A consumer brand for garden and pool goods wants a cordless robotic cleaner for the floors of family pools. Its buyers have flat-bottomed pools and no wish to trail a cable or a suction hose through the water. They drop the cleaner in, let it work alone, lift it out by hand and empty it without tools. Children use the same pool, and the water is chlorinated.

The brand already sells a 12.6 V, 2 A lithium charger with a two-pin plug and will pack the same one here. The cleaner is made under contract by a plastics moulder that also assembles. This firm has no plastic-welding line, and its assemblers work with hand screwdrivers and simple presses.

| Need | Target or limit |
|---|---|
| Volume | 30,000 a year |
| Cost ex works | about 50 euros, without charger |
| Size | at most 420 x 360 x 200 mm |
| Dry mass | at most 3.6 kg |
| Pool | flat floor to 100 m², to 2.5 m deep |
| Supply | 11.1 V nominal, 30 W while working |
| Run on one charge | 1.8 h |
| Sealing of the electrics | IP68 at 2.5 m |
| Debris held | 1.8 litres, taken as 1.8 kg |
| Finest grit kept | 0.2 mm |
| Lifting | 100 N at one side, full of water |
| Draining once lifted | mostly empty within 20 s |
| Safety | closed, no 6 mm rod reaches a part that turns under power |
| Emptying | by hand, no tools |

---

**What the pool asks**

The run time sets the battery: 30 W for 1.8 h is 54 Wh. The charger's 12.6 V means three lithium cells in series. One string of 3 Ah cells gives 33 Wh, so the pack has six 18650 cells, three in series and two in parallel: 11.1 V x 6 Ah = 66.6 Wh. Cells of 2.5 Ah would give 55.5 Wh, which leaves almost nothing for ageing.

With a brushed width of 176 mm, 100 m² needs at least 5.3 m/min with no overlap. An unguided path overlaps a lot, so I aim for 15 m/min, nearly three times that. At 0.25 m/s a front of about 0.045 m² drags with 0.5 x 1000 x 0.25² x 0.045 = 1.4 N. The brushes add perhaps 0.7 N, still to be tested. I aim for about 3 N of thrust.

**Let the suction water do the driving**

Driven wheels are the obvious layout. With steel added up to the mass limit, the cleaner would press on the floor with about 8.6 N and could pull 3.4 N at a friction of 0.4, so they would work. But the suction pump is needed anyway, and driven wheels add gearmotors and more sealed shafts. The cost aim decides it: the pump's outflow leaves as a horizontal jet, and all wheels run free.

To reverse, one pump could feed a diverter. That saves a 0.22 kg motor but needs an actuator with its own seal. I use two identical pumps with opposed outlets, run in turn. A hinged flap shuts the idle outlet by its weight and the other pump's suction. An accelerometer feels the wall, and the controller changes pumps.

**Thrust, torque and tipping**

I estimate 80 l/min a pump. Through a duct of 34.8 x 17.4 mm that is 2.2 m/s, and 1.33 kg/s x 2.2 m/s = 2.9 N at rest, or 1.33 x (2.2 - 0.25) = 2.6 N under way. That leaves 0.5 N for the wheels' friction, which is to be worked out for a full tray.

Each 40 mm impeller sits directly on a 555-size brushed motor. At 3,000 rpm and 0.062 N m it gives 19.5 W. The water takes 0.05 bar x 80 l/min = 6.7 W, so pump and seals may waste two thirds. Stall torque is 0.23 N m. The impeller's axial load is about 5 kPa on a 40 mm disc, 6 N, and falls on the motor's own bearings, whose axial rating the maker must confirm.

The jet acts about 150 mm above the floor. Against an obstacle it tips with 3 x 150 = 450 N mm, while the submerged weight of 5.7 N holds with 5.7 x 163 = 929 N mm about the leading end wheel.

**Changing lanes at a wall**

Four 50 mm wheels stand in a diamond. The end wheels sit 0.6 mm higher than the side wheels, so the jet tips the cleaner onto the leading one, and each end fork steers one direction only. The forks click in 7.5 degree steps to 15 degrees either way. With one straight and the other a click over, the cleaner crosses straight, then backs off on a radius of 163 / tan 7.5° = 1.24 m. That half circle brings it to the same wall again, about 2.5 m along, and it crosses straight once more. A full half circle at the far wall would lead back to the first lane, and between parallel walls any further lanes would depend on drift and on slanting contacts. So the controller cuts the half circles short. One takes 3.14 x 1.24 / 0.25 = 15.6 s, and the pump that drives them stops after a varying 12 to 15 s. The controller knows this pump because the instructions have the same fork set over every time; the length of the runs would mislead it in a pool less than 0.25 x 15.6 = 3.9 m across. Each crossing then starts on a new slant. This needs no steering motor.

**From the floor to the outlet**

Water enters two inlets of 18 x 110 mm whose lips hang 9 mm above the floor. At 80 l/min it rises at 0.34 m/s, faster than millimetre sand sinks. Silicone flaps on top keep the catch in when the pump stops. The water then passes 180 micron mesh, flows over the sealed box and enters the working pump, so the impellers see mostly filtered water; a little pool water also enters through the air slots in the shell and an air slit under the box. The tray holds about 2.3 litres below the mesh.

Lifted full, the cleaner carries some 7 litres. Two screened drains of 16 x 40 mm, about 1,040 mm² clear of their fins, pass 0.56 l/s at 40 mm of head. Their flaps are sucked shut in use and fall open in air.

**One dry box, two shafts through its lid**

Battery, board and motors share one ABS box, so no battery or motor lead leaves it. Welding it would save a gasket, but the maker cannot weld and a worn battery should be replaceable. Twelve screws outside a silicone gasket close it. At 2.5 m, 0.025 MPa on the 105 x 93 mm floor, 3 mm thick, gives about 9 MPa. The edges of the panel holes may see three times that, 27 MPa; ABS yields near 40 MPa but creeps below it, so this is to be worked out before release.

The motors stand upright with both shafts leaving through the lid. Each motor loses 30 - 19.5 = 10.5 W. A plastic seat would keep that heat in, so a metal mount carries it to the passing water. In aluminium it would depend on its paint, and one that corrodes through lets water in to the lithium cells. So it is cast in stainless 316, which costs more but adds only 10.5 x 0.003 / (15 x 0.00087) = 2.4 K under a motor's face. The mount is turned in one set-up for the motor's pilot and for two lip seals with grease between them.

**Sinking level**

Foam in the cap and under the end covers sits high. Two stainless bars, 60 and 85 mm long and 0.5 kg together, sit low. Their unequal lengths balance the off-centre battery. Slots and notches let the air out of shell, covers and pod.

**Lifting and opening**

The handles are 8 x 1 mm stainless tube on feet 192 mm apart. Taken as a simple beam, 100 x 192 / 4 = 4,800 N mm over a section modulus of 34 mm³ gives 140 MPa, against about 205 MPa yield. Four acetal latches snap over a bead on the shell, and the upper half lifts off the tray.

**Fingers and wires**

Five fins in each duct leave slots of 4.7 mm at their noses. The main switch conducts only with the button on and two electrodes wet, whatever the controller does. The button, charging socket and electrodes sit under the box, reached through an opening in the tray, so no wire crosses to the tray. Five plugs, no two alike, go onto the board before the lid closes. The lamp cable leaves through a gland.

**Making 30,000 a year**

This volume pays for steel moulds. The large pieces are ABS with walls near 2.5 mm and draft. Of these, only pod, tray and box need side action in the mould. Latches, forks and outlet flaps are acetal, wheels and filter frame PP, and the lamp housing clear PC. The frame's two soft lips are TPE, moulded onto its skirts. Axles and hinge pins are cold-headed stainless, and the sponge gasket and inlet flaps are die-cut. Motors, battery, shaft seals, connectors and screws are bought.

**Assembly and service**

1. Pot the lamp board aside. Fit seals and motors to their mounts and these to the lid.
2. Fill the box, plug in the leads, close it and test for leaks.
3. Give the shell its handles, floats and covers, then the pod. Hang the box below and fit the lamps.
4. Add impellers, pump cover, float and cap from above, screw the cap from below, and pin in the outlet flaps.
5. Fit out the tray, lay in the filter, set the upper half on and pin the latches.

The box unscrews from below with the pumps left in place.

**Check against the brief**

Two changes called for below are not in the model that follows yet: a way for the air from under the box to the pool, which holds up the release, and the controller's limit of 29.6 W for the pump.

- Size: met, 380 x 320 x 180 mm within 420 x 360 x 200. Mass: met, about 3.3 kg of 3.6.
- Supply: met at 11.1 V, from the 12.6 V charger; 30 W is missed by the electronics' 0.4 W, so the controller must hold the pump to 29.6 W. The buyer has yet to confirm that the charger's plug fits the M12 socket.
- Run: met. Even with the pump at 30 W and 0.4 W for the electronics, 66.6 / 30.4 = 2.19 h, enough until 17% of the capacity is lost. 2.5 Ah cells of the same size would give 55.5 / 30.4 = 1.83 h, and miss it once they had lost 2%.
- 100 m² of floor: to be tested, and at risk. The path is unguided, and with full half circles it would ideally repeat two lanes about 2.5 m apart between parallel walls. The controller cuts them short by a varying time, so that each crossing starts on a new slant; how well this spreads the lanes only a pool can show. The owner may have to reset the forks, and with the wrong one set over the straight crossings are cut short instead.
- IP68 at 2.5 m: to be tested, above all at the lip seals and the box's panel holes.
- Chlorinated water: not shown. It can attack acetal and NBR, so latches, forks, outlet flaps, lip seals and the nitrile-lipped washers under motor screws and electrodes need their makers' limits and an ageing test.
- Debris: volume met, about 2.3 litres for 1.8. A full load lies above the inlet flaps at 39 mm, so their opening is to be tested.
- Grit of 0.2 mm: met by the mesh, not shown at the frame's edge, missed at the air slit under the box. Where suction lifts the frame, its outer skirt alone would leave 0.24 to 0.28 mm, more if it sits off centre. The inner skirt has 0.14 mm of play all round, and off centre it would leave twice that on one side. Soft lips under both skirts are to close these gaps: uncompressed, they reach 0.46 mm past the tray's outer wall and 0.39 mm past the well's, and off centre 0.39 - 0.14 = 0.25 mm is still left to press. Moulding tolerances and warping may use that up; they are to be added up, and the lips lengthened to suit. The 5 mm air slit in the sponge lets some unfiltered water past. It must be shut and the air led from under the box straight to the pool, by a passage kept apart from the filtered water. Its course is to be worked out and then tested: air that stays can keep the electrodes dry and the pumps off.
- Lifting at 100 N: met for the tube; its crimped plugs, the shell's sockets and the latches are to be tested.
- Draining: to be tested; about 12 s at constant head, longer as it falls.
- Finger safety: met, 4.7 mm at the narrowest against a 6 mm rod.
- Emptying without tools: met, by four hand latches.
- Cost: not costed, so the 50 euros are not shown; a priced parts list must come first. Free wheels, brushed motors, passive flaps and hand-set steering serve it.
- Volume: moulds and headed pins suit it.

Two more weak spots stay open: the controls are out of sight underneath, and there is no separate emergency stop. I have to ask the buyer whether a stop on top must be added.

design.py (build123d, millimetres) builds the pieces and their assembly, and ends with product, the parts list, where each made piece names the folder of its shop programs. Its other words: bodies: what moves as one, the first standing still; joins: how the copies of a body hold; joints: a tree, each at 0 in the pose drawn; after: joints that move first; holds_by: the pair that keeps a setting, or hand, or load; stops: copies that meet at the end of a range; followers: pushed along until they touch; rolls: how it runs on the floor; cables: drawn only; order: each copy with the way it comes from, and how far; show: about six seconds of the product at work; comes_out: pulls right out; along: threaded on before the wire is fixed; limbs: a latch, tab or flap that bends as part of its piece; yearly: how many are made in a year; spec: the ratings, loads, sizes and flows of such a product; drives: what moves each axis; tools: tool points with their payload. Part 1 of 3:

FILE: design.py
"""Cordless jet-driven pool floor cleaner. X runs through both outlets, the lamps face -Y, the floor is z = 0."""

from functools import cache
from math import atan2, copysign, cos, degrees, hypot, radians, sin, sqrt, tan

from build123d import *


# Outlines are lists of corners (x, y, radius); a "quarter" is mirrored about both axes, a "half" about X.
WALL = 2.5  # shell, tray and pod
DRAFT = 1  # outer walls
RIB_DRAFT = 0.6  # ribs, bosses and bores
SEAM = 69  # between tray and shell
CORNERS = (45, 135, 225, 315)  # directions of pads and latches
ENDS = (0, 180)  # directions of outlets, end covers and pumps
PILOT_SMALL, CLEAR_SMALL, BOSS_SMALL = 2.4, 3.2, 6  # tapping screw 2.9
PILOT_LARGE, CLEAR_LARGE, BOSS_LARGE = 2.8, 3.9, 7  # tapping screw 3.5

# Shell
DOME_R = 330
CROWN_APEX, SHOULDER_APEX, PAD_APEX = 149, 147, 143  # three levels of the dome
PLAN = [(194.5, 0, 225), (175.5, 71, 30), (137.3, 137.3, 120), (92, 164, 22), (64, 148, 60)]  # quarter, at the seam
FLANK_ROWS = [(SEAM, 64, 148, 60), (96, 55, 137, 42), (130, 33, 112, 25)]  # height, and the corner where the flank meets the lobe
CROWN = [(109, 44, 14), (152, 98, 12), (128.5, 128.5, 100), (97, 153, 12), (42, 112, 14)]  # quarter of the raised cross
CROWN_DRAFT = 2
PAD_AT, PAD_BANK = 136, 55  # radius of a pad's middle; lean of its banks
PAD = [(-30, -25, 4), (31, -19, 4), (31, 25, 4), (-30, 32, 4)]  # its floor, down the slope and across
WELL_TOP = [(86, 40, 25), (40, 86, 25)]
WELL_FOOT = [(75, 40, 58), (40, 75, 58)]
WELL_OPENING = [(65.5, 20, 10), (20, 65.5, 10)]
WELL_FLOOR, WELL_RIM = 125, 139
VENT_AT, VENT_L, VENT_W = 96, 35, 1.8
BAY = [(120.8, 42.3, 8), (180, 115.4, 0), (220, 115.4, 0)]  # half of the recess for an end cover
BAY_FLOOR = 76
LATCH_GAP, LATCH_WALL, LEDGE, BEAD = 34, 184.5, 85.5, 1  # notch for a latch, its back wall, the ledge and its bead
CHANNEL_FROM, CHANNEL_TO, BEAD_AT = 161, 177, 183
CHEVRON_AT, CHEVRON_ARM = (12, 17), 6  # tips, down the channel's slope
LAMP_Y, LAMP_PITCH, LAMP_D, LAMP_SEAT = -97, 16, 6.2, 128.5
LAMP_PANEL = (62, 15, 0.8)
LAMP_BOARD, LAMP_BOARD_R = (48, 12, 1.6), 2.5
LENS_H, LAMP_WALL, LAMP_LEDGE, LAMP_PLAY = 7, 1.5, 1.2, 0.15
POT_RIM, LAMP_EAR_X, LAMP_EAR_T = 118, 31, 2
HOLD_RIBS = [(50, 148, 90), (108, 155, 59), (155, 107, 31), (180, 50, 12)]  # x, y and direction of the ribs that hold the filter down

# Handles
TUBE_D, TUBE_WALL, TUBE_BEND = 8, 1, 20
FOOT_X, FOOT_Y, SOCKET_FLOOR = 96, 95, 104
KNEE_Z, GRIP_X, GRIP_Y, GRIP_Z = 131, 72, 114, 166
PLUG_L, PLUG_COLLAR, PLUG_EDGE, PLUG_THREAD, PLUG_PITCH = 12, 1, 0.4, 4, 0.7

# End covers
COVER = [(206.4, 0, 231), (171, 92, 7), (162, 92, 3), (121.5, 42, 8)]  # half
COVER_WALL, COVER_FOOT, COVER_EDGE, COVER_BAND = 2.2, 59, 81, 0.3
COVER_RIM_APEX, COVER_PANEL_APEX = 155, 146
COVER_BEVEL, COVER_BEVEL_Z = [(260, 125, 0), (121.5, 42, 12)], 123  # half, at that height
COVER_DISH, COVER_DISH_Z = [(260, 112, 0), (153, 112, 0), (139.5, 39, 0), (143.5, 0, 300)], 113
COVER_SCREWS, COVER_SEAT = [(158, -57), (158, 57), (173, 0)], 83
COVER_VENT_W, COVER_VENT_TOP = 3, 121
FLOAT = [(164, 22, 4), (140, 22, 4)]  # half

# Pod, outlets and pumps
POD = [(73, 0, 170), (62, 62, 46), (0, 73, 170)]
POD_FLOOR, POD_PARTING, DUCT_ROOF, POD_RIM = 138.5, 142, 159, 163.5
OUTLET_END, OUTLET_W, OUTLET_TOP, BRIDGE_END = 85.5, 42, 165.5, 74
DUCT_W, FLAP_ROOM, FLAP_SEAT = 35, 37.4, 81
FLAP_X, FLAP_Z, FLAP_PIN, FLAP_T, FLAP_KNUCKLE, FLAP_OPEN = 82, 162.5, 2, 2, 4.6, 80
FLAP_LUG_Y, FLAP_LUG_W, FLAP_LUG_L, FLAP_PIN_L = 10, 4.6, 5.6, 41.6
DUCT_FROM, GUARD_FINS, GUARD_T = 64, 5, 1.4  # slots of 4.7 keep a child's finger out of each duct
POD_DRAINS, POD_DRAIN_D = [(22, 52), (-22, -52), (58, -34), (-58, 34)], 5  # flood and drain the room round the volutes
POD_VENT_W, POD_VENT_WALL, POD_VENT_FOOT = 12, 1.8, 153  # two grooves inside the rim let its air out
CAP_TOP, CAP_DISH, CAP_WALL = 180, 4, 2.2
CAP_ROWS = [(161, 2.9), (165, 3.1), (170, 4.4), (175, 7.6), (178.6, 12.5), (CAP_TOP, 17)]  # height, and distance inside the pod's outline
CAP_RECESS = [(44.5, 8.5, 1), (41, 41, 27), (0, 47, 110), (-41, 41, 27), (-44.5, 8.5, 1)]
CAP_BANK = 54
PUMP_X, PUMP_Y, EYE_D, IMPELLER_D = 32, -14, 32, 40
VOLUTE = [(72, 17.5, 0), (3, 17.5, 30), (3, -41, 27.5), (56.5, -41, 20), (56.5, -17.5, 0.6), (72, -17.5, 0)]
VOLUTE_WALL, PUMP_COVER_T = 1.8, 2
VANES, VANE_R, VANE_AT, VANE_ARC, VANE_TURN, VANE_T = 6, 12, 11.3, 96, -28, 1.4  # arcs about a point off the axis, leaving the rim at 30 degrees
IMPELLER_Z, IMPELLER_H, HUB_H = 142, 9, 7
POD_SCREW = 48  # shell to pod, on the diagonals
HANGERS, HANGER_Z = [(42, 32), (-42, -32), (-6, 44), (6, -44)], 122  # pod to lid
PUMP_SCREWS = [(20, 32), (-20, -32), (30, -52), (-30, 52)]
CAP_SCREWS = [(0, 60), (0, -60)]

# Sealed box
BOX = [(54, 48, 12)]  # quarter of the mouth
BOX_WALL, BOX_BOTTOM, BOX_TOP, FLANGE_W, FLANGE_T = 3, 32, 107, 7, 4.4
GROOVE_IN, GROOVE_W, GROOVE_DEPTH, GASKET_W, GASKET_H = 2, 3.2, 2, 2, 2.6
LID_SCREWS = [(sx * x, sy * y) for x, y in ((18, 57.5), (57.2, 51.2), (63.5, 11)) for sx in (1, -1) for sy in (1, -1)]
LID_RIB_TOP, LID_RIB_T, BOX_RIB_PITCH = 118, 1.8, 36
BOX_FOOT_X, BOX_FOOT_Y, BOX_FOOT_H = 40, 34, 11
MOTOR_FACE, MOTOR_D, MOTOR_L, MOTOR_PILOT, MOTOR_PILOT_H, MOTOR_SCREW, MOTOR_TAB = 122, 35.8, 57, 13, 4.5, 12.5, 12  # 555 can
SHAFT_D, SHAFT_END, SHAFT_FLAT, SHAFT_THREAD, SHIM_T = 5, 4, 1.5, 6, 0.5
SEAL_OD, SEAL_W, SEAL_LIP_D, SEAL_LIP_T = 10, 4, 7.6, 1.5
MOUNT_T, MOUNT_R, MOUNT_EAR_R, MOUNT_EARS, MOUNT_PILOT, MOUNT_CHAMFER = 3, 23.5, 26.5, (30, 150, 270), 13.05, 0.4
ORING_BORE, ORING_CORD, ORING_GROOVE = 39, 1.5, (2.1, 1.1)  # squeezed by 27%
PACK_X, PACK_Y, CELL_D, PACK_H = 20, 27.6, 18.6, 68  # six 18650 cells in their sleeve
BATTERY_PAD = (44, 26, 6)
BOARD_X, BOARD_Y, BOARD_Z, BOARD, BOARD_R = -20, -25.5, 64, (62, 39, 1.6), 4
BOARD_HOLES = [(-26.5, -15), (26.5, -15), (-26.5, 15), (26.5, 15)]
BUTTON_AT, SOCKET_AT, TETHER_L, PANEL_HOLE = (-32, -22), (-6, -22), 22, 12.2
SOCKET_HEAD, SOCKET_BORE, TETHER_T, TETHER_SPIGOT = 5, 9.5, 1.5, 4.2
ELECTRODES, ELECTRODE_Z = [(-36, 12), (-22, 12)], 26
GLAND_Y, GLAND_Z, GLAND_HOLE, GLAND_PANEL, GLAND_SPOT, LAMP_CABLE = -25, 87, 12.7, 2, 18.4, 3.5  # PG7
JST = {"VH": (3.96, 8.5, 16.5, 1.7), "XH": (2.5, 5.8, 9.8, 0.95), "PH": (2, 4.5, 8, 0.75)}  # pitch, depth, mated height and hole
PLUGS = {"Battery": ("VH", 3, -16, -39), "Motor": ("VH", 4, -33, -39), "Charge": ("XH", 2, -3, -39), "Panel": ("XH", 4, -5, -10), "Lamp": ("PH", 4, -20, -10)}  # series, ways and place; no two are alike
LAMP_LEAD_X = 8
SACHET_AT, SACHET = (34, -20), (22, 30, 8)

# Tray
DECK, TRAY_BOTTOM = 61, 18
BOWL = [(130, TRAY_BOTTOM, 60), (200, 54, 0)]  # radius and height of the underside
DECK_TOP = DECK + WALL
TUB = [(128, 28, 12), (180, 30, 6), (171.5, 68, 30), (157, 93, 30), (128, 128, 100), (91, 158.5, 18), (63, 143, 35), (37, 143, 10), (35, 107, 10)]  # quarter
LEDGE_Z, WELL_GASKET_H, AIR_SLIT = BOX_BOTTOM - 4.5, 6, 5  # soft EPDM sponge of 15 kPa, which the box squeezes by a quarter with 33 N
WELL_WALL = (3.7, 5.2)  # its faces, outside the mouth of the box
INLET_X, INLET, INLET_LIP, INLET_TOP = 93, (18, 110), 9, 39
INLET_SCREW_X, INLET_SCREW_YS, INLET_FLAP_T, STRIP = 79.5, (-42, 0, 42), 1.5, (8, 100, 0.8)
SPIGOT_D, STRIP_Z = 4.6, INLET_TOP + 0.8 * INLET_FLAP_T  # the strip seats on spigots and squeezes the flap by a fifth
BRUSH_X, BRUSH_L, BRUSH_T, BRUSH_SPINE, BRISTLES = 70, 176, 3, 6, 44
BRISTLE_T, BRUSH_BITE = 0.8, 0.5  # the tips reach so far past the floor; with the wheels' play and ROCK the leading strip bites 0.9, the trailing one 0.4
STUD_YS, STUD_W, STUD_BARB = (-66, -22, 22, 66), 5, 0.8  # pulled through the floor
WEIGHT_BAR, WEIGHT_HOLES, WEIGHT_HOLE, WEIGHT_SEAT = (30, 15), 36, 4, 36.5
WEIGHT_X, WEIGHT_Y, SHORT_WEIGHT, LONG_WEIGHT = -11, 82, 60, 85  # they balance the battery; the cleaner weighs 5.7 N under water
DRAIN_X, DRAIN_Y, DRAIN, DRAIN_SEAT = 53.5, 79, (16, 40), 0.6  # two openings in the floor, each over a flap
DRAIN_FINS, DRAIN_FIN_T, DRAIN_KERB, DRAIN_LEAN, DRAIN_RIDGE = 5, 1.6, 2, 15, 3  # fins carry a screen that stands above the sand
DRAIN_STUD, DRAIN_STUD_X, DRAIN_STUD_YS, DRAIN_FLAP_T, DRAIN_LAP = 3.5, -13.7, (-15, 0, 15), 1, 3
FILTER_T, FILTER_H, FILTER_RIM, FILTER_SKIRT, MESH_T = 2.5, 9.7, 10, 6, 0.3
FILTER_BARS, FILTER_RIB_T, FILTER_RIB_IN = (0, 24, 45, 66, 90, 114, 135, 156), 1.8, 6  # directions of the bars; the ribs on bars and rims
HOLD_Z = DECK_TOP + FILTER_T + 0.1  # foot of the shell's ribs over the filter
BOX_HOLD_Z = HOLD_Z + 0.6  # the box's ribs stay clear, so that the seam always shuts first

# Wheels and latches
WHEEL_D, WHEEL_W, SIDE_WHEEL_Y, END_WHEEL_X = 50, 15, 120, 163
AXLE_D, AXLE_HEAD, AXLE_HEAD_H = 6, 12.5, 2
FORK_W, FORK_GAP, FORK_LEG, FORK_FOOT = 22, 16.4, 3, 15
# The end wheels stand higher than the side wheels. The jet tips the cleaner onto the one that leads, so each fork steers one direction only.
# With one fork straight and the other a click over, it crosses straight and returns on an arc, into a new lane
ROCK, STEER, STEER_STEP = 0.6, 15, 7.5
PEG_D, PEG_COLLAR, INDEX_R, INDEX_H, INDEX_FLANK = 10, 6, 29, 1.3, 35
LATCH_W, LATCH_R, LATCH_Z, LATCH_PIN, LATCH_TOP, LATCH_OPEN = 31, 186.5, 56.5, 3, 89.5, 80
LUG_T, LUG_FOOT, LATCH_PIN_L = 3, 47, 37.6
LATCH_BOW, LATCH_HOOK, LATCH_LIP = 150, 8.5, 1.3  # radius of its face in plan, reach of its hook, rise of the finger lip
LATCH_STEM, LATCH_BARB, LATCH_RAMP, LATCH_TAIL, LATCH_STOP = 2.4, 0.65, 30, 0.8, 182.7
PIN_NECK = 0.3  # a hinge pin is so much thicker under its head, where it is pressed in


def half(corners):
    """The whole outline from its half on +Y."""
    return corners + [(x, -y, r) for x, y, r in reversed(corners) if y]


def quarter(corners):
    """The whole outline from its first quarter."""
    return half(corners + [(-x, y, r) for x, y, r in reversed(corners) if x])


def oblong(length, width, radius=0, x=0, y=0):
    return [(x + a * length / 2, y + b * width / 2, radius) for a, b in ((1, 1), (-1, 1), (-1, -1), (1, -1))]


def outline(corners, z=0, grow=0):
    """Lines and tangent arcs through the corners at height z, moved outward by grow."""
    if sum(a[0] * b[1] - a[1] * b[0] for a, b in zip(corners, corners[1:] + corners[:1])) < 0:
        corners = corners[::-1]
    points, bends = [Vector(x, y, z) for x, y, _ in corners], []
    for k, (here, (_, _, radius)) in enumerate(zip(points, corners)):
        a, b = (here - points[k - 1]).normalized(), (points[(k + 1) % len(points)] - here).normalized()
        turn = atan2(a.cross(b).Z, a.dot(b))
        side, out = copysign(1, turn), Vector(a.Y + b.Y, -a.X - b.X).normalized()
        tip = here + out * (grow / cos(turn / 2))
        radius = radius and max(radius + side * grow, 0.3)
        run = radius * tan(abs(turn) / 2)
        bends.append((tip - a * run, tip - out * (side * radius * (1 / cos(turn / 2) - 1)), tip + b * run, radius))
    edges = []
    for (start, middle, end, radius), after in zip(bends, bends[1:] + bends[:1]):
        if radius:
            edges.append(Edge.make_three_point_arc(start, middle, end))
        edges.append(Edge.make_line(end, after[0]))
    return Wire(edges)


def prism(corners, z0, z1, draft=0, grow=0):
    """The outline, grown, at z0, drawn to z1. A positive draft narrows it on the way."""
    if not draft:
        return Solid.extrude(Face(outline(corners, z0, grow)), (0, 0, z1 - z0))
    return Solid.make_loft([outline(corners, z0, grow), outline(corners, z1, grow - abs(z1 - z0) * tan(radians(draft)))], ruled=True)


def wall(corners, z0, z1, inner, outer, draft=RIB_DRAFT):
    """A closed rib between two offsets of an outline, as thick as that at its free edge z0, and thicker at its root z1."""
    return prism(corners, z0, z1, -draft, outer).cut(prism(corners, z0, z1, draft, inner))


def post(x, y, z0, z1, d, draft=-RIB_DRAFT):
    """A boss or bore of diameter d at z0, drawn to z1. A positive draft narrows it on the way."""
    plane, high = Plane((x, y, z0), x_dir=(1, 0, 0), z_dir=(0, 0, copysign(1, z1 - z0))), abs(z1 - z0)
    return Solid.make_cone(d / 2, d / 2 - high * tan(radians(draft)), high, plane) if draft else Solid.make_cylinder(d / 2, high, plane)


def cored(x, y, mouth, floor, d):
    """A blind hole of diameter d at its mouth, as a core pin leaves it."""
    return post(x, y, mouth, floor, d, RIB_DRAFT)


def tall_boss_holes(x, y, top, foot):
    """The pilot hole of a tall boss, and the hole that cores the rest of it from below."""
    return [cored(x, y, top + 1.5, top - 11.7, PILOT_SMALL), cored(x, y, foot - 1, top - 13.4, 3.4)]


def rod(start, way, length, d):
    return Solid.make_cylinder(d / 2, length, Plane(start, z_dir=way))


def turned(shape, angles):
    return [Rot(0, 0, a) * shape for a in angles]


def four(shape):
    """A feature of the first quarter, and its mirror images in the other three."""
    return turned(shape, ENDS) + turned(shape.mirror(Plane.XZ), ENDS)


def dome(apex, inset=0):
    return Pos(0, 0, apex - DOME_R) * Rot(0, 90, 0) * Solid.make_sphere(DOME_R - inset)


def dome_z(apex, radius):
    return apex - DOME_R + sqrt(DOME_R**2 - radius**2)


def edges_between(shape, first, second):
    """The edges where a face that passes the first test meets one that passes the second."""
    ones = {e for f in shape.faces() if first(f) for e in f.edges()}
    others = {e for f in shape.faces() if second(f) and not first(f) for e in f.edges()}
    return [e for e in shape.edges() if e in ones and e in others]


def creases(shape, above):
    """The edges over a height where two faces meet at an angle."""
    sides = {}
    for face in shape.faces():
        for edge in face.edges():
            if (edge @ 0.5).Z > above:
                sides.setdefault(edge, []).append(face.normal_at(edge @ 0.5))
    return [edge for edge, normals in sides.items() if normals[0].get_angle(normals[-1]) > 5]


def is_ball(face):
    return face.geom_type == GeomType.SPHERE


def on_dome(apex):
    return lambda face: is_ball(face) and abs((face.edges()[0] @ 0.5 - Vector(0, 0, apex - DOME_R)).length - DOME_R) < 0.1


def is_side(face):
    return not is_ball(face) and face.bounding_box().size.Z > 0.01


def across(profile, width, draft=0, grow=0):
    """A profile in X and Z, drawn to both sides along Y, with draft from the middle."""
    lean = width / 2 * tan(radians(draft))
    if not draft:
        return Plane.XZ * prism(profile, -width / 2, width / 2, 0, grow)
    return Plane.XZ * Solid.make_loft([outline(profile, y, grow - g) for y, g in ((-width / 2, lean), (0, 0), (width / 2, lean))], ruled=True)


def revolved(profile):
    """A profile of corners (r, z, radius), turned about Z."""
    return Solid.revolve(Face(Plane.XZ * outline(profile)), 360, Axis.Z)


def seat_ring():
    """Stands on z = 0, and leads the end of a large boss to its seat."""
    r = BOSS_LARGE / 2 + 0.15
    return revolved([(r, -0.5, 0), (r + 1.7, -0.5, 0), (r + 1.6, 2, 0), (r + 0.6, 2, 0), (r, 1.4, 0)])


def pin_hole(d, length, reach):
    """For a hinge pin along Y, with its head at +Y: a lead-in and a press fit in the near lug, a slip fit in the far one."""
    near, far, mouth = (d + PIN_NECK - 0.04) / 2, d / 2 + 0.05, length / 2
    return Rot(-90, 0, 0) * revolved([(0, -mouth - 2, 0), (far, -mouth - 2, 0), (far, 0, 0), (near, 0, 0), (near, mouth - 0.3, 0), (near + 0.3, mouth + 0.1, 0), (near + 0.3, reach, 0), (0, reach, 0)])


# ---------------------------------------------------------------- shell

CHANNEL_TOP = dome_z(PAD_APEX, CHANNEL_FROM)
CHANNEL_SLOPE = degrees(atan2(CHANNEL_TOP - LEDGE, CHANNEL_TO - CHANNEL_FROM))
LAMP_XS = (-LAMP_PITCH, 0, LAMP_PITCH)
LAMP_BOARD_Z = LAMP_SEAT - LAMP_WALL - LAMP_LEDGE - LAMP_BOARD[2]
LAMP_POCKET = oblong(*LAMP_BOARD[:2], LAMP_BOARD_R)
LAMP_EARS = (-LAMP_EAR_X, LAMP_EAR_X)
FEET = [(sx * FOOT_X, sy * FOOT_Y) for sy in (-1, 1) for sx in (-1, 1)]
POD_SCREWS = [(sx * POD_SCREW, sy * POD_SCREW) for sy in (-1, 1) for sx in (-1, 1)]


def tangent_plane(apex, radius):
    """Touches the dome over the X axis; its x runs down the slope."""
    z = dome_z(apex, radius)
    return Plane((radius, 0, z), x_dir=(z - apex + DOME_R, 0, -radius), z_dir=(radius, 0, z - apex + DOME_R))


def pad_hollow(inset):
    """The dished pad of the first quarter, with the mound round the handle's foot."""
    grow = inset * (1 - sin(radians(PAD_BANK))) / cos(radians(PAD_BANK)) - 2 * tan(radians(PAD_BANK))
    with BuildPart() as pad:
        add(tangent_plane(PAD_APEX, PAD_AT) * prism(PAD, -4 - inset, 8, -PAD_BANK, grow + 0.01))
        add(dome(PAD_APEX, inset), mode=Mode.SUBTRACT)
        add(tangent_plane(PAD_APEX, hypot(FOOT_X, FOOT_Y) - 1) * post(0, 0, -1 - inset, 2.2 - inset, 30 - inset / 2, 66), mode=Mode.SUBTRACT)
        if not inset:
            fillet(edges_between(pad.part, is_ball, lambda face: True), 3)
    return Rot(0, 0, CORNERS[0]) * pad.part


def latch_notch(inset, z0, z1):
    return prism(oblong(40, LATCH_GAP, 0, LATCH_WALL + 20), z0, z1, -DRAFT, inset)


def latch_channel(inset):
    """The ramp and ledge on which a latch closes, along X."""
    back = 6 * tan(radians(CHANNEL_SLOPE))
    ramp = [(CHANNEL_FROM - 6, CHANNEL_TOP + back, 0), (CHANNEL_TO, LEDGE, 2), (200, LEDGE, 0), (200, 116, 0), (CHANNEL_FROM - 6, 116, 0)]
    with BuildPart() as channel:
        add(across(ramp, 2 * LATCH_GAP, grow=inset))
        add(prism(oblong(80, LATCH_GAP, 0, CHANNEL_TO), SEAM, 124, -DRAFT, inset), mode=Mode.INTERSECT)
        add(latch_notch(inset, SEAM, LEDGE + 5))
    return channel.part


@cache
def shell_skin(inset):
    """The solid under the shell's outer face, or under a face that lies inset below it."""
    rows = []
    for z, x, y, radius in FLANK_ROWS:
        slant = inset * 0.25 * (z - SEAM) / (FLANK_ROWS[-1][0] - SEAM) + inset * 0.04
        rows.append(outline(quarter(PLAN[:-1] + [(x, y - slant, radius)]), z, -inset - (z - SEAM) * tan(radians(1.5 * DRAFT))))
    with BuildPart() as crown:
        add(prism(quarter(CROWN), 84, 154, CROWN_DRAFT, -inset))
        add(dome(CROWN_APEX, inset), mode=Mode.INTERSECT)
        if not inset:
            fillet(edges_between(crown.part, is_ball, is_side), 1.5)
    with BuildPart() as skin:
        add(Solid.make_loft(rows))
        add(dome(SHOULDER_APEX, inset), mode=Mode.INTERSECT)
        if not inset:
            fillet(edges_between(skin.part, is_ball, is_side), 2)
        add(crown.part)
        add(four(pad_hollow(inset)), mode=Mode.SUBTRACT)
        well = [outline(quarter(WELL_FOOT), WELL_FLOOR - inset, 0.4 * inset), outline(quarter(WELL_TOP), WELL_RIM - inset, 0.4 * inset)]
        add([Solid.make_loft(well, ruled=True), prism(quarter(WELL_TOP), WELL_RIM - inset, 154, 0, 0.4 * inset)], mode=Mode.SUBTRACT)
        if not inset:
            banks = lambda face: not is_ball(face) and face.bounding_box().max.Z > dome_z(CROWN_APEX, 175)
            rims = edges_between(skin.part, on_dome(CROWN_APEX), lambda face: banks(face) and face.geom_type != GeomType.BSPLINE)
            fillet(rims, 2.5)
            fillet([edge for edge in creases(skin.part, WELL_FLOOR + 8) if hypot((edge @ 0.5).X, (edge @ 0.5).Y) < VENT_AT], 2)
        add(turned(latch_channel(inset), CORNERS), mode=Mode.SUBTRACT)
        add(turned(prism(half(BAY), BAY_FLOOR - inset, 134, -RIB_DRAFT, inset), ENDS), mode=Mode.SUBTRACT)
    return skin.part


def chevron(tip):
    arm, bar = CHEVRON_ARM, 2.4
    run = arm / cos(radians(CHANNEL_SLOPE))
    return half([(tip, 0, 0), (tip - run, arm, 0), (tip - run - bar, arm, 0), (tip - bar, 0, 0)])


def shell_blank():
    """The skin with its mouldings outside: beads, chevrons and the lamp panel."""
    ramp = Plane((CHANNEL_FROM, 0, CHANNEL_TOP), x_dir=(CHANNEL_TO - CHANNEL_FROM, 0, LEDGE - CHANNEL_TOP), z_dir=(CHANNEL_TOP - LEDGE, 0, CHANNEL_TO - CHANNEL_FROM))
    bead = [(BEAD_AT - 0.5, LEDGE - 0.5, 0), (LATCH_WALL - 0.5, LEDGE - 0.5, 0), (LATCH_WALL - 0.5, LEDGE + 0.2, 0), (BEAD_AT + 0.4, LEDGE + BEAD, 0), (BEAD_AT, LEDGE + BEAD, 0)]
    with BuildPart() as panel:
        add(prism(oblong(*LAMP_PANEL[:2], 5, 0, LAMP_Y), 128, 140, -10, -0.8))
        add(dome(CROWN_APEX, LAMP_PANEL[2]), mode=Mode.SUBTRACT)
    with BuildPart() as blank:
        add(shell_skin(0))
        add(turned(across(bead, LATCH_W - 3), CORNERS) + [c for tip in CHEVRON_AT for c in turned(ramp * prism(chevron(tip), -0.3, 0.4), CORNERS)])
        add(panel.part, mode=Mode.SUBTRACT)
    return blank.part


@cache
def make_shell():
    with BuildPart() as ribs:
        for x, y, angle in HOLD_RIBS:
            add(four(Pos(x, y) * Rot(0, 0, angle) * prism(oblong(14, 1.3, 0, -4), HOLD_Z, 104, -RIB_DRAFT)))
        add(prism(quarter(PLAN), SEAM, DECK, 2, -WALL - 0.3).fuse(shell_skin(WALL / 2)), mode=Mode.INTERSECT)
        add(prism(quarter(TUB), BAY_FLOOR - WALL, DECK, -DRAFT, 0.7 - FILTER_RIB_IN), mode=Mode.SUBTRACT)  # they step over the filter's rib
    with BuildPart() as lamp_bosses:
        add([post(x, LAMP_Y, LAMP_SEAT + 0.2, 138, LAMP_D + 3) for x in LAMP_XS])
        add([post(x, LAMP_Y, POT_RIM + LAMP_EAR_T, 138, BOSS_SMALL) for x in LAMP_EARS])
        add(dome(CROWN_APEX, WALL - 0.5), mode=Mode.INTERSECT)
    with BuildPart() as sockets:
        add([post(x, y, SOCKET_FLOOR - WALL, 122, TUBE_D + 4.5) for x, y in FEET])
        add(dome(PAD_APEX, -0.8), mode=Mode.INTERSECT)
    towers = [Pos(x, y) for x, y in COVER_SCREWS] + [Pos(-x, y) for x, y in COVER_SCREWS]
    with BuildPart() as shell:
        add(shell_blank())
        add(shell_skin(WALL), mode=Mode.SUBTRACT)
        add([ribs.part, lamp_bosses.part, sockets.part])
        add([at * post(0, 0, COVER_SEAT, BAY_FLOOR - 1, 12) for at in towers] + turned(wall(half(FLOAT), BAY_FLOOR + 3, BAY_FLOOR - 1, 0.3, 1.6), ENDS))
        add([at * Pos(0, 0, COVER_SEAT) * seat_ring() for at in towers] + [Pos(x, y, WELL_FLOOR) * seat_ring() for x, y in POD_SCREWS])
        add([at * post(0, 0, COVER_SEAT - WALL, BAY_FLOOR - 4, 8) for at in towers], mode=Mode.SUBTRACT)
        openings = [prism(quarter(WELL_OPENING), WELL_FLOOR - 4, WELL_FLOOR + 1)]
        openings += turned(prism(oblong(VENT_W, VENT_L, 0.8, VENT_AT), 129, 139, -2, -0.1), CORNERS)
        openings += [cored(x, LAMP_Y, LAMP_SEAT - 1, 139, LAMP_D + 0.1) for x in LAMP_XS]
        openings += [post(x, y, SOCKET_FLOOR, 124, TUBE_D + 0.3) for x, y in FEET]
        add(openings, mode=Mode.SUBTRACT)
        holes = [post(x, y, SOCKET_FLOOR - 4, SOCKET_FLOOR + 1, 4.5, 0) for x, y in FEET]
        holes += [post(x, y, WELL_FLOOR - 4, WELL_FLOOR + 1, CLEAR_LARGE, 0) for x, y in POD_SCREWS]
        holes += [at * post(0, 0, COVER_SEAT - 4, COVER_SEAT + 1, CLEAR_LARGE, 0) for at in towers]
        holes += [cored(x, LAMP_Y, POT_RIM + LAMP_EAR_T, LAMP_SEAT + 1, PILOT_SMALL) for x in LAMP_EARS]
        add(holes, mode=Mode.SUBTRACT)
    return shell.part


def make_lamp_housing():
    """Three lenses on a cup. The board shuts their room off on a ledge, and is potted from behind."""
    ledge, roof, r = LAMP_BOARD_Z + LAMP_BOARD[2], LAMP_SEAT - LAMP_WALL, LAMP_D / 2 - 0.05
    lens = revolved([(0, LENS_H, 0), (r - 0.07, LENS_H, 2.8), (r, -0.5, 0), (0, -0.5, 0)])
    hollow = revolved([(0, LENS_H - 1.3, 0), (1.75, LENS_H - 1.3, 1.6), (1.9, -LAMP_WALL - 0.5, 0), (0, -LAMP_WALL - 0.5, 0)])
    with BuildPart() as housing:
        add(prism(LAMP_POCKET, LAMP_SEAT, POT_RIM, -DRAFT, LAMP_WALL))
        add(prism(oblong(2 * LAMP_EAR_X + 8, 8, 3.5), POT_RIM, POT_RIM + LAMP_EAR_T))
        add([Pos(x, 0, LAMP_SEAT) * lens for x in LAMP_XS])
        add(prism(LAMP_POCKET, ledge, POT_RIM - 1, -RIB_DRAFT, LAMP_PLAY), mode=Mode.SUBTRACT)
        add(prism(LAMP_POCKET, ledge - 1, roof, 0, -LAMP_LEDGE), mode=Mode.SUBTRACT)
        add([Pos(x, 0, LAMP_SEAT) * hollow for x in LAMP_XS], mode=Mode.SUBTRACT)
        add([post(x, 0, POT_RIM - 1, POT_RIM + LAMP_EAR_T + 1, CLEAR_SMALL, 0) for x in LAMP_EARS], mode=Mode.SUBTRACT)
    return housing.part


def make_lamp_board():
    with BuildPart() as board:
        with BuildSketch():
            RectangleRounded(*LAMP_BOARD[:2], LAMP_BOARD_R)
        extrude(amount=LAMP_BOARD[2])
    return board.part


def make_potting():
    with BuildPart() as resin:
        add(prism(LAMP_POCKET, 0, POT_RIM - LAMP_BOARD_Z, -RIB_DRAFT, LAMP_PLAY))
        with Locations((LAMP_LEAD_X, 0)):
            Hole(LAMP_CABLE / 2 + 0.1)
    return resin.part


HANDLE_PATH = [(-FOOT_X, FOOT_Y, SOCKET_FLOOR + PLUG_COLLAR), (-FOOT_X, FOOT_Y, KNEE_Z), (-GRIP_X, GRIP_Y, GRIP_Z), (GRIP_X, GRIP_Y, GRIP_Z), (FOOT_X, FOOT_Y, KNEE_Z), (FOOT_X, FOOT_Y, SOCKET_FLOOR + PLUG_COLLAR)]


def make_handle():  # the dents of the crimps are left out
    with BuildPart() as handle:
        with BuildLine() as path:
            FilletPolyline(*HANDLE_PATH, radius=TUBE_BEND)
        with BuildSketch(Plane(HANDLE_PATH[0])):
            Circle(TUBE_D / 2)
            Circle(TUBE_D / 2 - TUBE_WALL, mode=Mode.SUBTRACT)
        sweep(path=path.wire())
    return handle.part


PLUG_D, PLUG_RIM = TUBE_D - 2 * TUBE_WALL, TUBE_D - 0.2
PLUG_GROOVE = (8.5, 10.5, 5.6)  # from, to, diameter: the tube is crimped into it


def make_handle_plug():
    low, high, neck = PLUG_GROOVE
    with BuildPart() as plug:
        with BuildSketch(Plane.XZ):
            Polygon((0, 0), (PLUG_RIM / 2, 0), (PLUG_RIM / 2, PLUG_COLLAR), (PLUG_D / 2, PLUG_COLLAR), (PLUG_D / 2, low), (neck / 2, low), (neck / 2, high), (PLUG_D / 2, high), (PLUG_D / 2, PLUG_L - PLUG_EDGE), (PLUG_D / 2 - PLUG_EDGE, PLUG_L), (0, PLUG_L), align=None)
        revolve(axis=Axis.Z)
        Hole(PLUG_THREAD / 2)
    return plug.part


# ---------------------------------------------------------------- end covers


@cache
def cover_skin(inset):
    front = half([COVER[0], (171, 92, 0), (80, 104, 0)])
    edge = -inset - (COVER_EDGE - COVER_FOOT) * tan(radians(DRAFT))
    with BuildPart() as dish:
        add(prism(half(COVER_DISH), COVER_DISH_Z + 22, 79, 40, 22 * tan(radians(40)) + 1.3 * inset))
        add(dome(COVER_PANEL_APEX, inset), mode=Mode.SUBTRACT)
    with BuildPart() as skin:
        add(prism(half(COVER), COVER_FOOT, 134, RIB_DRAFT, -inset))
        add(dome(COVER_RIM_APEX, inset), mode=Mode.INTERSECT)
        add(prism(half(COVER_BEVEL), COVER_FOOT - 1, 134, 35, (COVER_BEVEL_Z - COVER_FOOT + 1) * tan(radians(35)) - 1.2 * inset), mode=Mode.INTERSECT)
        chamfered = [outline(front, z, edge - (z - COVER_EDGE) * tan(radians(22))) for z in (COVER_FOOT - 1, 139)]
        add(Solid.make_loft(chamfered, ruled=True), mode=Mode.INTERSECT)
        add(dish.part, mode=Mode.SUBTRACT)
        if not inset:
            fillet(creases(skin.part, COVER_FOOT + 1), 1.5)
    return skin.part


def cover_relief():
    """The room that shell and tray take under an end cover."""
    return prism(quarter(PLAN), BAY_FLOOR + 0.2, COVER_FOOT - 5, -RIB_DRAFT, 0.3)


def cover_vent():
    """A notch in the cover's hidden wall, by which its air leaves as the cleaner sinks."""
    side = COVER_VENT_W / 2
    notch = [(side + 0.5, BAY_FLOOR - 2, 0), (side, COVER_VENT_TOP, 1), (-side, COVER_VENT_TOP, 1), (-side - 0.5, BAY_FLOOR - 2, 0)]
    return Plane.YZ * prism(notch, COVER[-1][0] - 2, COVER[-1][0] + 5)


@cache
def make_end_cover():  # the fine etched grain of the panel is left to the mould's finish
    with BuildPart() as bosses:
        add([post(x, y, COVER_SEAT, 114, BOSS_LARGE) for x, y in COVER_SCREWS])
        add(dome(COVER_PANEL_APEX, COVER_WALL / 2), mode=Mode.INTERSECT)
    with BuildPart() as pilots:
        add([cored(x, y, COVER_SEAT, 114, PILOT_LARGE) for x, y in COVER_SCREWS])
        add(dome(COVER_PANEL_APEX, COVER_WALL - 0.3), mode=Mode.INTERSECT)
    with BuildPart() as cover:
        add(cover_skin(0))
        add(prism(half(COVER), COVER_FOOT, SEAM, RIB_DRAFT, COVER_BAND))  # carries the line of the seam round the end
        add(cover_skin(COVER_WALL), mode=Mode.SUBTRACT)
        add(cover_relief(), mode=Mode.SUBTRACT)
        add(cover_vent(), mode=Mode.SUBTRACT)
        add(bosses.part)
        add(pilots.part, mode=Mode.SUBTRACT)
    return cover.part


def make_float():
    with BuildPart() as block:
        add(prism(half(FLOAT), BAY_FLOOR, 124, 1.5))
        add(dome(COVER_PANEL_APEX, COVER_WALL + 0.1), mode=Mode.INTERSECT)
    return block.part


# ---------------------------------------------------------------- pod

POD_DECK = POD_FLOOR + WALL
PUMPS = [(PUMP_X, PUMP_Y), (-PUMP_X, -PUMP_Y)]
GUARD_YS = [(k - (GUARD_FINS - 1) / 2) * (DUCT_W + GUARD_T) / (GUARD_FINS + 1) for k in range(GUARD_FINS)]


def pod_drum(inset, z0, z1):
    """The pod's wall, widest at the parting line."""
    lean = tan(radians(RIB_DRAFT))
    return Solid.make_loft([outline(quarter(POD), z, -inset - abs(z - POD_PARTING) * lean) for z in (z0, POD_PARTING, z1)], ruled=True)


def duct(end=OUTLET_END + 1):
    """The passage of the +X outlet, and the room for its flap."""
    section = oblong(DUCT_W, DUCT_ROOF - POD_DECK - 0.4, 0.8, 0, (DUCT_ROOF + POD_DECK) / 2)
    room = oblong(FLAP_ROOM, 30, 1.5, 0, POD_DECK + 15 - 0.2)
    return (Plane.YZ * prism(section, DUCT_FROM, end, -RIB_DRAFT, -0.1)).fuse(Plane.YZ * prism(room, FLAP_SEAT, end, -RIB_DRAFT))


def guard_fin(y):
    """Thins toward the outlet, and its nose leans back."""
    rows = [[(nose, y + GUARD_T / 2, 0), (nose, y - GUARD_T / 2, 0), (FLAP_SEAT - 1, y - GUARD_T / 2 + 0.2, 0), (FLAP_SEAT - 1, y + GUARD_T / 2 - 0.2, 0)] for nose in (DUCT_FROM - 0.3, DUCT_FROM)]
    return Solid.make_loft([outline(row, z) for row, z in zip(rows, (POD_DECK - 1, DUCT_ROOF))], ruled=True)


@cache
def make_pod():
    with BuildPart() as outlet:
        shape = oblong(OUTLET_END - 67, OUTLET_W, 1, (OUTLET_END + 67) / 2)
        add([prism(shape, POD_PARTING, OUTLET_TOP, RIB_DRAFT), prism(shape, POD_PARTING, POD_FLOOR, 8)])
        add(Plane.YZ * prism(oblong(OUTLET_W + 1, 40, 4.5, 0, POD_FLOOR + 20), 60, OUTLET_END + 1), mode=Mode.INTERSECT)
        add(across([(60, 130, 0), (OUTLET_END + 0.1, 130, 0), (OUTLET_END + 0.1, OUTLET_TOP + 0.1, 3.2), (60, OUTLET_TOP + 0.1, 0)], 2 * OUTLET_W), mode=Mode.INTERSECT)  # the cheeks are rounded about the pin
        add(prism(oblong(40, 50, 0, BRIDGE_END - 20), POD_RIM, 174), mode=Mode.SUBTRACT)
        add(prism(oblong(30, FLAP_ROOM, 0, BRIDGE_END + 15), DUCT_ROOF + 2.2, 174, -RIB_DRAFT), mode=Mode.SUBTRACT)
        add(prism(oblong(20, FLAP_ROOM, 0, FLAP_X - FLAP_KNUCKLE / 2 - 0.4 + 10), DUCT_ROOF + 0.8, 174), mode=Mode.SUBTRACT)
    with BuildPart() as volutes:
        add(turned(prism(VOLUTE, DUCT_ROOF, POD_DECK - 1, -RIB_DRAFT, VOLUTE_WALL), ENDS))
        add(turned(prism(VOLUTE, DUCT_ROOF, POD_DECK - 1, RIB_DRAFT), ENDS), mode=Mode.SUBTRACT)
        add(prism(quarter(POD), POD_FLOOR, POD_RIM, 0, -WALL / 2), mode=Mode.INTERSECT)
    with BuildPart() as eye:  # intake guard
        with BuildSketch(Plane.XY.offset(POD_FLOOR - 2)):
            Circle(EYE_D / 2)
            Circle(SHAFT_D / 2 + 3, mode=Mode.SUBTRACT)
            with PolarLocations(EYE_D / 4, 5):
                Rectangle(EYE_D / 2 + 1, 1.6, mode=Mode.SUBTRACT)
            Circle(SHAFT_D / 2 + 1)
        extrude(amount=WALL + 3)
    with BuildPart() as vent:
        add(prism(quarter(POD), POD_VENT_FOOT, POD_RIM + 1, -RIB_DRAFT, -POD_VENT_WALL))
        add(prism(oblong(POD_VENT_W, 10, 0, 0, CAP_SCREWS[0][1] + 11), POD_VENT_FOOT - 1, POD_RIM + 2, -RIB_DRAFT), mode=Mode.INTERSECT)
    with BuildPart() as pod:
        add(pod_drum(0, WELL_FLOOR, POD_RIM))
        add(turned(outlet.part, ENDS))
        add(prism(quarter(POD), POD_DECK, POD_RIM + 5, -RIB_DRAFT, -WALL - 0.4), mode=Mode.SUBTRACT)
        add(prism(quarter(POD), POD_FLOOR, WELL_FLOOR - 1, -RIB_DRAFT, -WALL - 0.2), mode=Mode.SUBTRACT)
        add(volutes.part)
        add([post(x, y, DUCT_ROOF, POD_DECK - 1, BOSS_SMALL) for x, y in PUMP_SCREWS] + [post(x, y, DUCT_ROOF, POD_DECK - 1, 10.6) for x, y in CAP_SCREWS])
        add([post(x, y, WELL_FLOOR, POD_FLOOR + 1, BOSS_LARGE) for x, y in POD_SCREWS] + [post(x, y, HANGER_Z, POD_FLOOR + 1, 12) for x, y in HANGERS])
        add([Pos(x, y, HANGER_Z) * Rot(180, 0, 0) * seat_ring() for x, y in HANGERS])
        add(turned(duct(), ENDS) + turned(Pos(PUMP_X, PUMP_Y) * eye.part, ENDS) + turned(vent.part, ENDS), mode=Mode.SUBTRACT)
        add([fin for y in GUARD_YS for fin in turned(guard_fin(y), ENDS)])
        wells = [post(x, y, HANGER_Z + WALL, POD_DECK + 1, 8) for x, y in HANGERS] + [post(x, y, DUCT_ROOF - WALL, POD_FLOOR - 1, 6.8) for x, y in CAP_SCREWS]
        add(wells, mode=Mode.SUBTRACT)
        holes = [cored(x, y, WELL_FLOOR, POD_FLOOR, PILOT_LARGE) for x, y in POD_SCREWS] + [hole for x, y in PUMP_SCREWS for hole in tall_boss_holes(x, y, DUCT_ROOF, POD_FLOOR)]
        holes += [post(x, y, HANGER_Z - 1, HANGER_Z + 4, CLEAR_LARGE, 0) for x, y in HANGERS] + [post(x, y, DUCT_ROOF - 4, DUCT_ROOF + 1, CLEAR_SMALL, 0) for x, y in CAP_SCREWS]
        holes += [post(x, y, POD_FLOOR - 1, POD_DECK + 1, POD_DRAIN_D, 0) for x, y in POD_DRAINS]
        holes += turned(Pos(FLAP_X, 0, FLAP_Z) * pin_hole(FLAP_PIN, FLAP_PIN_L, OUTLET_W), ENDS)
        add(holes, mode=Mode.SUBTRACT)
    return pod.part


def flap_bore(length):
    """The two halves of the flap's bore, which widen from the middle."""
    return [Plane.XZ * post(0, 0, 0, end, FLAP_PIN + 0.2) for end in (-length, length)]


def make_outlet_flap():
    """Hangs from its pin on the Y axis."""
    drop, width = FLAP_Z - POD_DECK - 0.2, FLAP_ROOM - 0.7
    heel = [(-1.75, 0, 0), (0.3, 0, 0), (0.3, 3.6, 0.4), (-1.75, 3.6, 0.4)]  # lands on the outlet's roof
    with BuildPart() as flap:
        add(Plane.YZ * prism(oblong(width, drop, 1.6, 0, -drop / 2), -FLAP_T / 2, FLAP_T / 2))
        add(rod((0, -width / 2, 0), (0, 1, 0), width, FLAP_KNUCKLE))
        add(across(heel, width))
        for y in (-FLAP_LUG_Y, FLAP_LUG_Y):
            add(Plane.YZ * prism(oblong(FLAP_LUG_W, 2.4, 0.9, y), 1, FLAP_LUG_L, DRAFT))
        fillet(flap.edges().group_by(Axis.X)[-1], 0.7)
        add(flap_bore(width), mode=Mode.SUBTRACT)
    return flap.part


def pin_profile(d, length, grip):
    """Head, neck, shank and point; z = 0 lies under the head."""
    head, high, neck, r = 0.85 * d, d / 3, (d + PIN_NECK) / 2, d / 2
    return [(0, high), (head - 0.3, high), (head, high - 0.3), (head, 0), (neck, 0), (neck, 0.4 - grip), (r, -grip), (r, r - length), (0.6 * r, -length), (0, -length)]


FLAP_PIN_PROFILE = pin_profile(FLAP_PIN, FLAP_PIN_L, (FLAP_PIN_L - FLAP_ROOM) / 2)
LATCH_PIN_PROFILE = pin_profile(LATCH_PIN, LATCH_PIN_L, LUG_T - 0.2)


def hinge_pin(profile):  # the neck is knurled; the knurl's crests are left out
    with BuildPart() as pin:
        with BuildSketch(Plane.XZ):
            Polygon(*profile, align=None)
        revolve(axis=Axis.Z)
    return pin.part


def make_flap_pin():
    return hinge_pin(FLAP_PIN_PROFILE)


def make_pump_cover():
    with BuildPart() as cover:
        add(prism(quarter(POD), 0, PUMP_COVER_T, 0, -WALL - 0.5))
        with Locations(*PUMP_SCREWS, *CAP_SCREWS):
            Hole(CLEAR_SMALL / 2)
        with Locations((0, 40), (0, -30)):  # drain the cap into the room round the volutes
            Hole(1.5)
    return cover.part


@cache
def cap_skin(inset):
    lean = [(z - inset * (k / (len(CAP_ROWS) - 1)) ** 1.3, back + inset * (1 - (k / (len(CAP_ROWS) - 1)) ** 2.5)) for k, (z, back) in enumerate(CAP_ROWS)]
    spread = inset * (1 - sin(radians(CAP_BANK))) / cos(radians(CAP_BANK))
    with BuildPart() as skin:
        add(Solid.make_loft([outline(quarter(POD), z, -back) for z, back in lean]))
        add(turned(prism(CAP_RECESS, CAP_TOP - CAP_DISH - inset, CAP_TOP + 0.2 - inset, -CAP_BANK, spread), ENDS), mode=Mode.SUBTRACT)
        if not inset:
            fillet(creases(skin.part, CAP_TOP - CAP_DISH - 1), 3)
    return skin.part


@cache
def make_pod_cap():
    foot = CAP_ROWS[0][0]
    with BuildPart() as bosses:
        add([post(x, y, foot, CAP_TOP, BOSS_SMALL) for x, y in CAP_SCREWS])
        add(cap_skin(CAP_WALL / 2), mode=Mode.INTERSECT)
    with BuildPart() as cap:
        add(cap_skin(0))
        add(cap_skin(CAP_WALL), mode=Mode.SUBTRACT)
        add(bosses.part)
        add([cored(x, y, foot, foot + 13, PILOT_SMALL) for x, y in CAP_SCREWS], mode=Mode.SUBTRACT)
    return cap.part


def make_cap_float():  # fills the cap, and rights the cleaner however it is put in
    foot = CAP_ROWS[0][0]
    with BuildPart() as block:
        add(cap_skin(CAP_WALL + 0.3))
        add([prism(oblong(BOSS_SMALL + 1.4, 20, 3.5, x, y + copysign(6.3, y)), foot - 1, CAP_TOP, -1.5) for x, y in CAP_SCREWS], mode=Mode.SUBTRACT)
        add([post(x, y, foot - 1, foot + 3, 7.5, 5) for x, y in PUMP_SCREWS], mode=Mode.SUBTRACT)
    return block.part

def make_impeller():  # turns clockwise seen from above; its nut clamps the hub onto a shim on the shaft's shoulder
    top, plate = IMPELLER_H, IMPELLER_H - 2
    outer, inner, arc = VANE_R + VANE_T / 2, VANE_R - VANE_T / 2, radians(VANE_ARC / 2)
    ends = [(r * cos(arc) - 0.3 * sin(arc), r * sin(arc) + 0.3 * cos(arc), 0) for r in (outer, inner)]
    vane = prism(half([(outer / cos(arc), 0, outer), *ends, (inner / cos(arc), 0, inner)]), 0, plate + 0.5, -RIB_DRAFT)
    with BuildPart() as impeller:
        add(turned(Pos(0, VANE_AT) * Rot(0, 0, VANE_TURN) * vane, [k * 360 / VANES for k in range(VANES)]))
        add(revolved([(0, SHIM_T, 0), (4, SHIM_T, 0), (4.2, 3, 0), (8, plate, 2), (IMPELLER_D / 2, plate, 0), (IMPELLER_D / 2, top, 0), (0, top, 0)]))
        add([post(0, 0, HUB_H, top + 1, 10.4), post(0, 0, SHIM_T, -1, 8.6, 0)], mode=Mode.SUBTRACT)  # room for the nut and the shim
        with BuildSketch():
            Circle(SHAFT_END / 2 + 0.03)
            with Locations((SHAFT_FLAT + 0.03, 0)):
                Rectangle(SHAFT_END, SHAFT_END, align=(Align.MIN, Align.CENTER), mode=Mode.SUBTRACT)
        extrude(amount=HUB_H, mode=Mode.SUBTRACT)
        add(post(0, 0, SHIM_T - 0.1, SHIM_T + 1.4, SHAFT_END + 0.8, 35), mode=Mode.SUBTRACT)  # lead-in
    return impeller.part


# ---------------------------------------------------------------- sealed box

BOX_FLOOR, LID_TOP, MOUNT_TOP = BOX_BOTTOM + BOX_WALL, BOX_TOP + BOX_WALL, MOTOR_FACE + MOUNT_T
TETHER_AT, TETHER_SEAT = (SOCKET_AT[0] + TETHER_L, SOCKET_AT[1]), BOX_BOTTOM - SOCKET_HEAD - TETHER_T + 0.2
PILOT_DEPTH = MOTOR_PILOT_H + 0.2  # the seals lie above it in the mount
SEALS_TOP = PILOT_DEPTH + 2 * SEAL_W
EARS = [(MOUNT_EAR_R * cos(radians(a)), MOUNT_EAR_R * sin(radians(a))) for a in MOUNT_EARS]
MOUNT_SCREWS = [(side * (PUMP_X + x), side * (PUMP_Y + y)) for side in (1, -1) for x, y in EARS]
BOARD_SCREWS = [(BOARD_X + x, BOARD_Y + y) for x, y in BOARD_HOLES]
MOTOR_SCREWS = [(x, y + side * MOTOR_SCREW) for x, y in PUMPS for side in (-1, 1)]
PACK = oblong(3 * CELL_D, 2 * CELL_D, CELL_D / 2 - 0.1)
GLAND_X = -BOX[0][0] - GLAND_PANEL + (BOX_TOP - GLAND_Z) * tan(radians(DRAFT))  # the floor of its spot face
GLAND_AT = Pos(GLAND_X, GLAND_Y, GLAND_Z) * Rot(0, -90 - DRAFT, 0)


def flange(z0, z1):
    """The rim that box and lid share, with an ear for each screw."""
    with BuildPart() as rim:
        add(prism(quarter(BOX), z0, z1, RIB_DRAFT, FLANGE_W))
        add([post(x, y, z0, z1, BOSS_SMALL + 1.6, RIB_DRAFT) for x, y in LID_SCREWS])
    return rim.part


def gland_opening(reach):
    """The gland's hole, and the spot face on which it seals."""
    return rod((GLAND_X + GLAND_PANEL + 0.2, GLAND_Y, GLAND_Z), (-1, 0, 0), reach, GLAND_HOLE + 0.1).fuse(GLAND_AT * post(0, 0, 0, reach, GLAND_SPOT, -2))


@cache
def make_box():
    """It is screwed to the lid from below, so that it comes off with the pumps left in place."""
    length, width, _ = BOX[0]
    rib, foot = prism(oblong(5.4, 1.4, 0, 3.7), BOX_HOLD_Z, BOX_TOP - 3, -RIB_DRAFT), (BOX_FOOT_X, BOX_FOOT_Y, BOX_BOTTOM - BOX_FOOT_H)
    with BuildPart() as cradle:  # holds the battery in its corner
        add(Pos(PACK_X, PACK_Y) * wall(PACK, BOX_FLOOR + 14, BOX_FLOOR - 1, 0.4, 2))
        add(prism(oblong(70, 40, 0, PACK_X, PACK_Y - 10), BOX_FLOOR + 15, BOX_FLOOR - 2, -RIB_DRAFT), mode=Mode.INTERSECT)
    with BuildPart() as box:
        add(prism(quarter(BOX), BOX_TOP, BOX_BOTTOM, DRAFT, BOX_WALL))
        fillet(box.edges().group_by(Axis.Z)[0], 3)
        add(flange(BOX_TOP, BOX_TOP - FLANGE_T))
        for place in [Pos(length, 0)] + [Pos(k * BOX_RIB_PITCH, width) * Rot(0, 0, 90) for k in (-1, 0, 1)]:  # ribs hold the filter down
            add(turned(place * rib, ENDS))
        add(four(post(*foot, BOX_BOTTOM + 1, BOSS_LARGE)))  # the lifted half stands on these
        add(four(cored(*foot, BOX_BOTTOM, 4)), mode=Mode.SUBTRACT)
        add([post(x, y, ELECTRODE_Z, BOX_BOTTOM + 1, 8) for x, y in ELECTRODES])  # reach under any air that stays here
        add(prism(quarter(BOX), BOX_TOP, BOX_FLOOR, DRAFT), mode=Mode.SUBTRACT)
        add(wall(quarter(BOX), BOX_TOP - GROOVE_DEPTH, BOX_TOP + 1, GROOVE_IN, GROOVE_IN + GROOVE_W, 0), mode=Mode.SUBTRACT)
        add([cradle.part, post(*TETHER_AT, BOX_FLOOR + 3, BOX_BOTTOM + 1, BOSS_SMALL), post(*TETHER_AT, BOX_BOTTOM - SOCKET_HEAD, BOX_BOTTOM + 1, BOSS_SMALL)])
        add(post(*TETHER_AT, TETHER_SEAT, BOX_BOTTOM, TETHER_SPIGOT, 0))  # the screw seats on this, through the tether
        add([post(x, y, BOARD_Z, BOX_FLOOR - 1, BOSS_SMALL - 0.4) for x, y in BOARD_SCREWS])
        for at, way, reach in zip(BOARD_SCREWS, (225, 270), (6, 7)):  # webs tie the posts beside the power plugs to the wall
            add(Pos(*at) * Rot(0, 0, way) * prism(oblong(reach, 1.4, 0, reach / 2), BOARD_Z - 0.5, BOX_FLOOR - 1, -RIB_DRAFT))
        add([cored(x, y, BOARD_Z, BOARD_Z - 11, PILOT_SMALL) for x, y in BOARD_SCREWS], mode=Mode.SUBTRACT)
        add([post(x, y, BOX_BOTTOM - 1, BOX_FLOOR + 1, PANEL_HOLE, 0) for x, y in (BUTTON_AT, SOCKET_AT)], mode=Mode.SUBTRACT)
        add([cored(x, y, ELECTRODE_Z, BOX_FLOOR + 1, 3.4) for x, y in ELECTRODES], mode=Mode.SUBTRACT)
        add([post(x, y, BOX_TOP, BOX_TOP - FLANGE_T - 1, CLEAR_SMALL) for x, y in LID_SCREWS], mode=Mode.SUBTRACT)
        add(cored(*TETHER_AT, TETHER_SEAT, BOX_FLOOR - 0.5, PILOT_SMALL), mode=Mode.SUBTRACT)
        add(gland_opening(6), mode=Mode.SUBTRACT)
    return box.part


MOUNT_BORE = [(MOUNT_PILOT / 2 + MOUNT_CHAMFER, 0), (MOUNT_PILOT / 2, MOUNT_CHAMFER), (MOUNT_PILOT / 2, PILOT_DEPTH), (SEAL_OD / 2 + MOUNT_CHAMFER, PILOT_DEPTH), (SEAL_OD / 2, PILOT_DEPTH + 2 * MOUNT_CHAMFER), (SEAL_OD / 2, SEALS_TOP), (SEAL_LIP_D / 2, SEALS_TOP)]


def mount_body():
    """The mount without its bore; the motor's face is z = 0."""
    top, hub, neck = SEALS_TOP + SEAL_LIP_T, MOUNT_PILOT / 2 + 1.7, SEAL_OD / 2 + 2.1
    width, depth = ORING_GROOVE
    inner = ORING_BORE / 2 - 0.1
    with BuildPart() as body:
        add(revolved([(0, 0, 0), (MOUNT_R, 0, 0), (MOUNT_R - 0.2, MOUNT_T, 0), (hub, MOUNT_T, 0.5), (hub - 0.1, PILOT_DEPTH + 1.2, 1), (neck + 0.2, PILOT_DEPTH + 2.6, 1), (neck, top, 0.8), (0, top, 0)]))
        add(turned(prism(oblong(12, 8.4, 4, MOUNT_EAR_R - 1.8), 0, MOUNT_T, 4), MOUNT_EARS))
        add(revolved([(inner - 0.3, -1, 0), (inner + 0.1, depth, 0.2), (inner + width - 0.1, depth, 0.2), (inner + width + 0.3, -1, 0)]), mode=Mode.SUBTRACT)
        with Locations(*EARS, (0, -MOTOR_SCREW), (0, MOTOR_SCREW)):
            Hole(CLEAR_SMALL / 2)
    return body.part


def make_motor_mount():
    """Carries a motor and its seals, and passes the motor's heat to the water above it."""
    with BuildPart() as mount:
        add(mount_body())
        with BuildSketch(Plane.XZ):
            Polygon((0, 0), *MOUNT_BORE, (SEAL_LIP_D / 2, SEALS_TOP + SEAL_LIP_T), (0, SEALS_TOP + SEAL_LIP_T), align=None)
        revolve(axis=Axis.Z, mode=Mode.SUBTRACT)
    return mount.part


def motor_collar():
    """It centres the can, and the mount's O-ring seals on its top."""
    r, outer = MOTOR_D / 2 + 0.15, ORING_BORE / 2 + ORING_GROOVE[0] + 0.3
    return post(0, 0, MOTOR_FACE, LID_TOP - 1, 2 * outer), revolved([(0, BOX_TOP - 1, 0), (r, BOX_TOP - 1, 0), (r + 0.2, MOTOR_FACE - 0.6, 0), (r + 0.8, MOTOR_FACE + 0.1, 0), (0, MOTOR_FACE + 0.1, 0)])


def lid_rib(start, end):
    (x0, y0), (x1, y1) = start, end
    length = hypot(x1 - x0, y1 - y0)
    return Pos(x0, y0) * Rot(0, 0, degrees(atan2(y1 - y0, x1 - x0))) * prism(oblong(length, LID_RIB_T, 0, length / 2), LID_RIB_TOP, LID_TOP - 1, -RIB_DRAFT)


@cache
def make_box_lid():
    collar, bore = motor_collar()
    with BuildPart() as lid:
        add(flange(BOX_TOP, LID_TOP))
        add([Pos(x, y) * collar for x, y in PUMPS] + [post(x, y, HANGER_Z, LID_TOP - 1, BOSS_LARGE) for x, y in HANGERS])
        add([post(x, y, LID_RIB_TOP, LID_TOP - 1, BOSS_SMALL) for x, y in LID_SCREWS])
        add([post(x, y, MOTOR_FACE, LID_TOP - 1, BOSS_SMALL) for x, y in MOUNT_SCREWS])
        add([lid_rib(MOUNT_SCREWS[1], MOUNT_SCREWS[4])] + [rib for boss in (HANGERS[0], HANGERS[3], *MOUNT_SCREWS[:3]) for rib in turned(lid_rib(PUMPS[0], boss), ENDS)])
        add(wall(quarter(BOX), BOX_TOP - 2.5, BOX_TOP + 1, -1.8, -0.3))  # locates it in the box
        add([Pos(x, y) * bore for x, y in PUMPS], mode=Mode.SUBTRACT)
        holes = [cored(x, y, BOX_TOP, LID_RIB_TOP - 1.5, PILOT_SMALL) for x, y in LID_SCREWS]
        holes += [cored(x, y, HANGER_Z, LID_TOP, PILOT_LARGE) for x, y in HANGERS] + [cored(x, y, MOTOR_FACE, LID_TOP + 0.3, PILOT_SMALL) for x, y in MOUNT_SCREWS]
        add(holes, mode=Mode.SUBTRACT)
    return lid.part
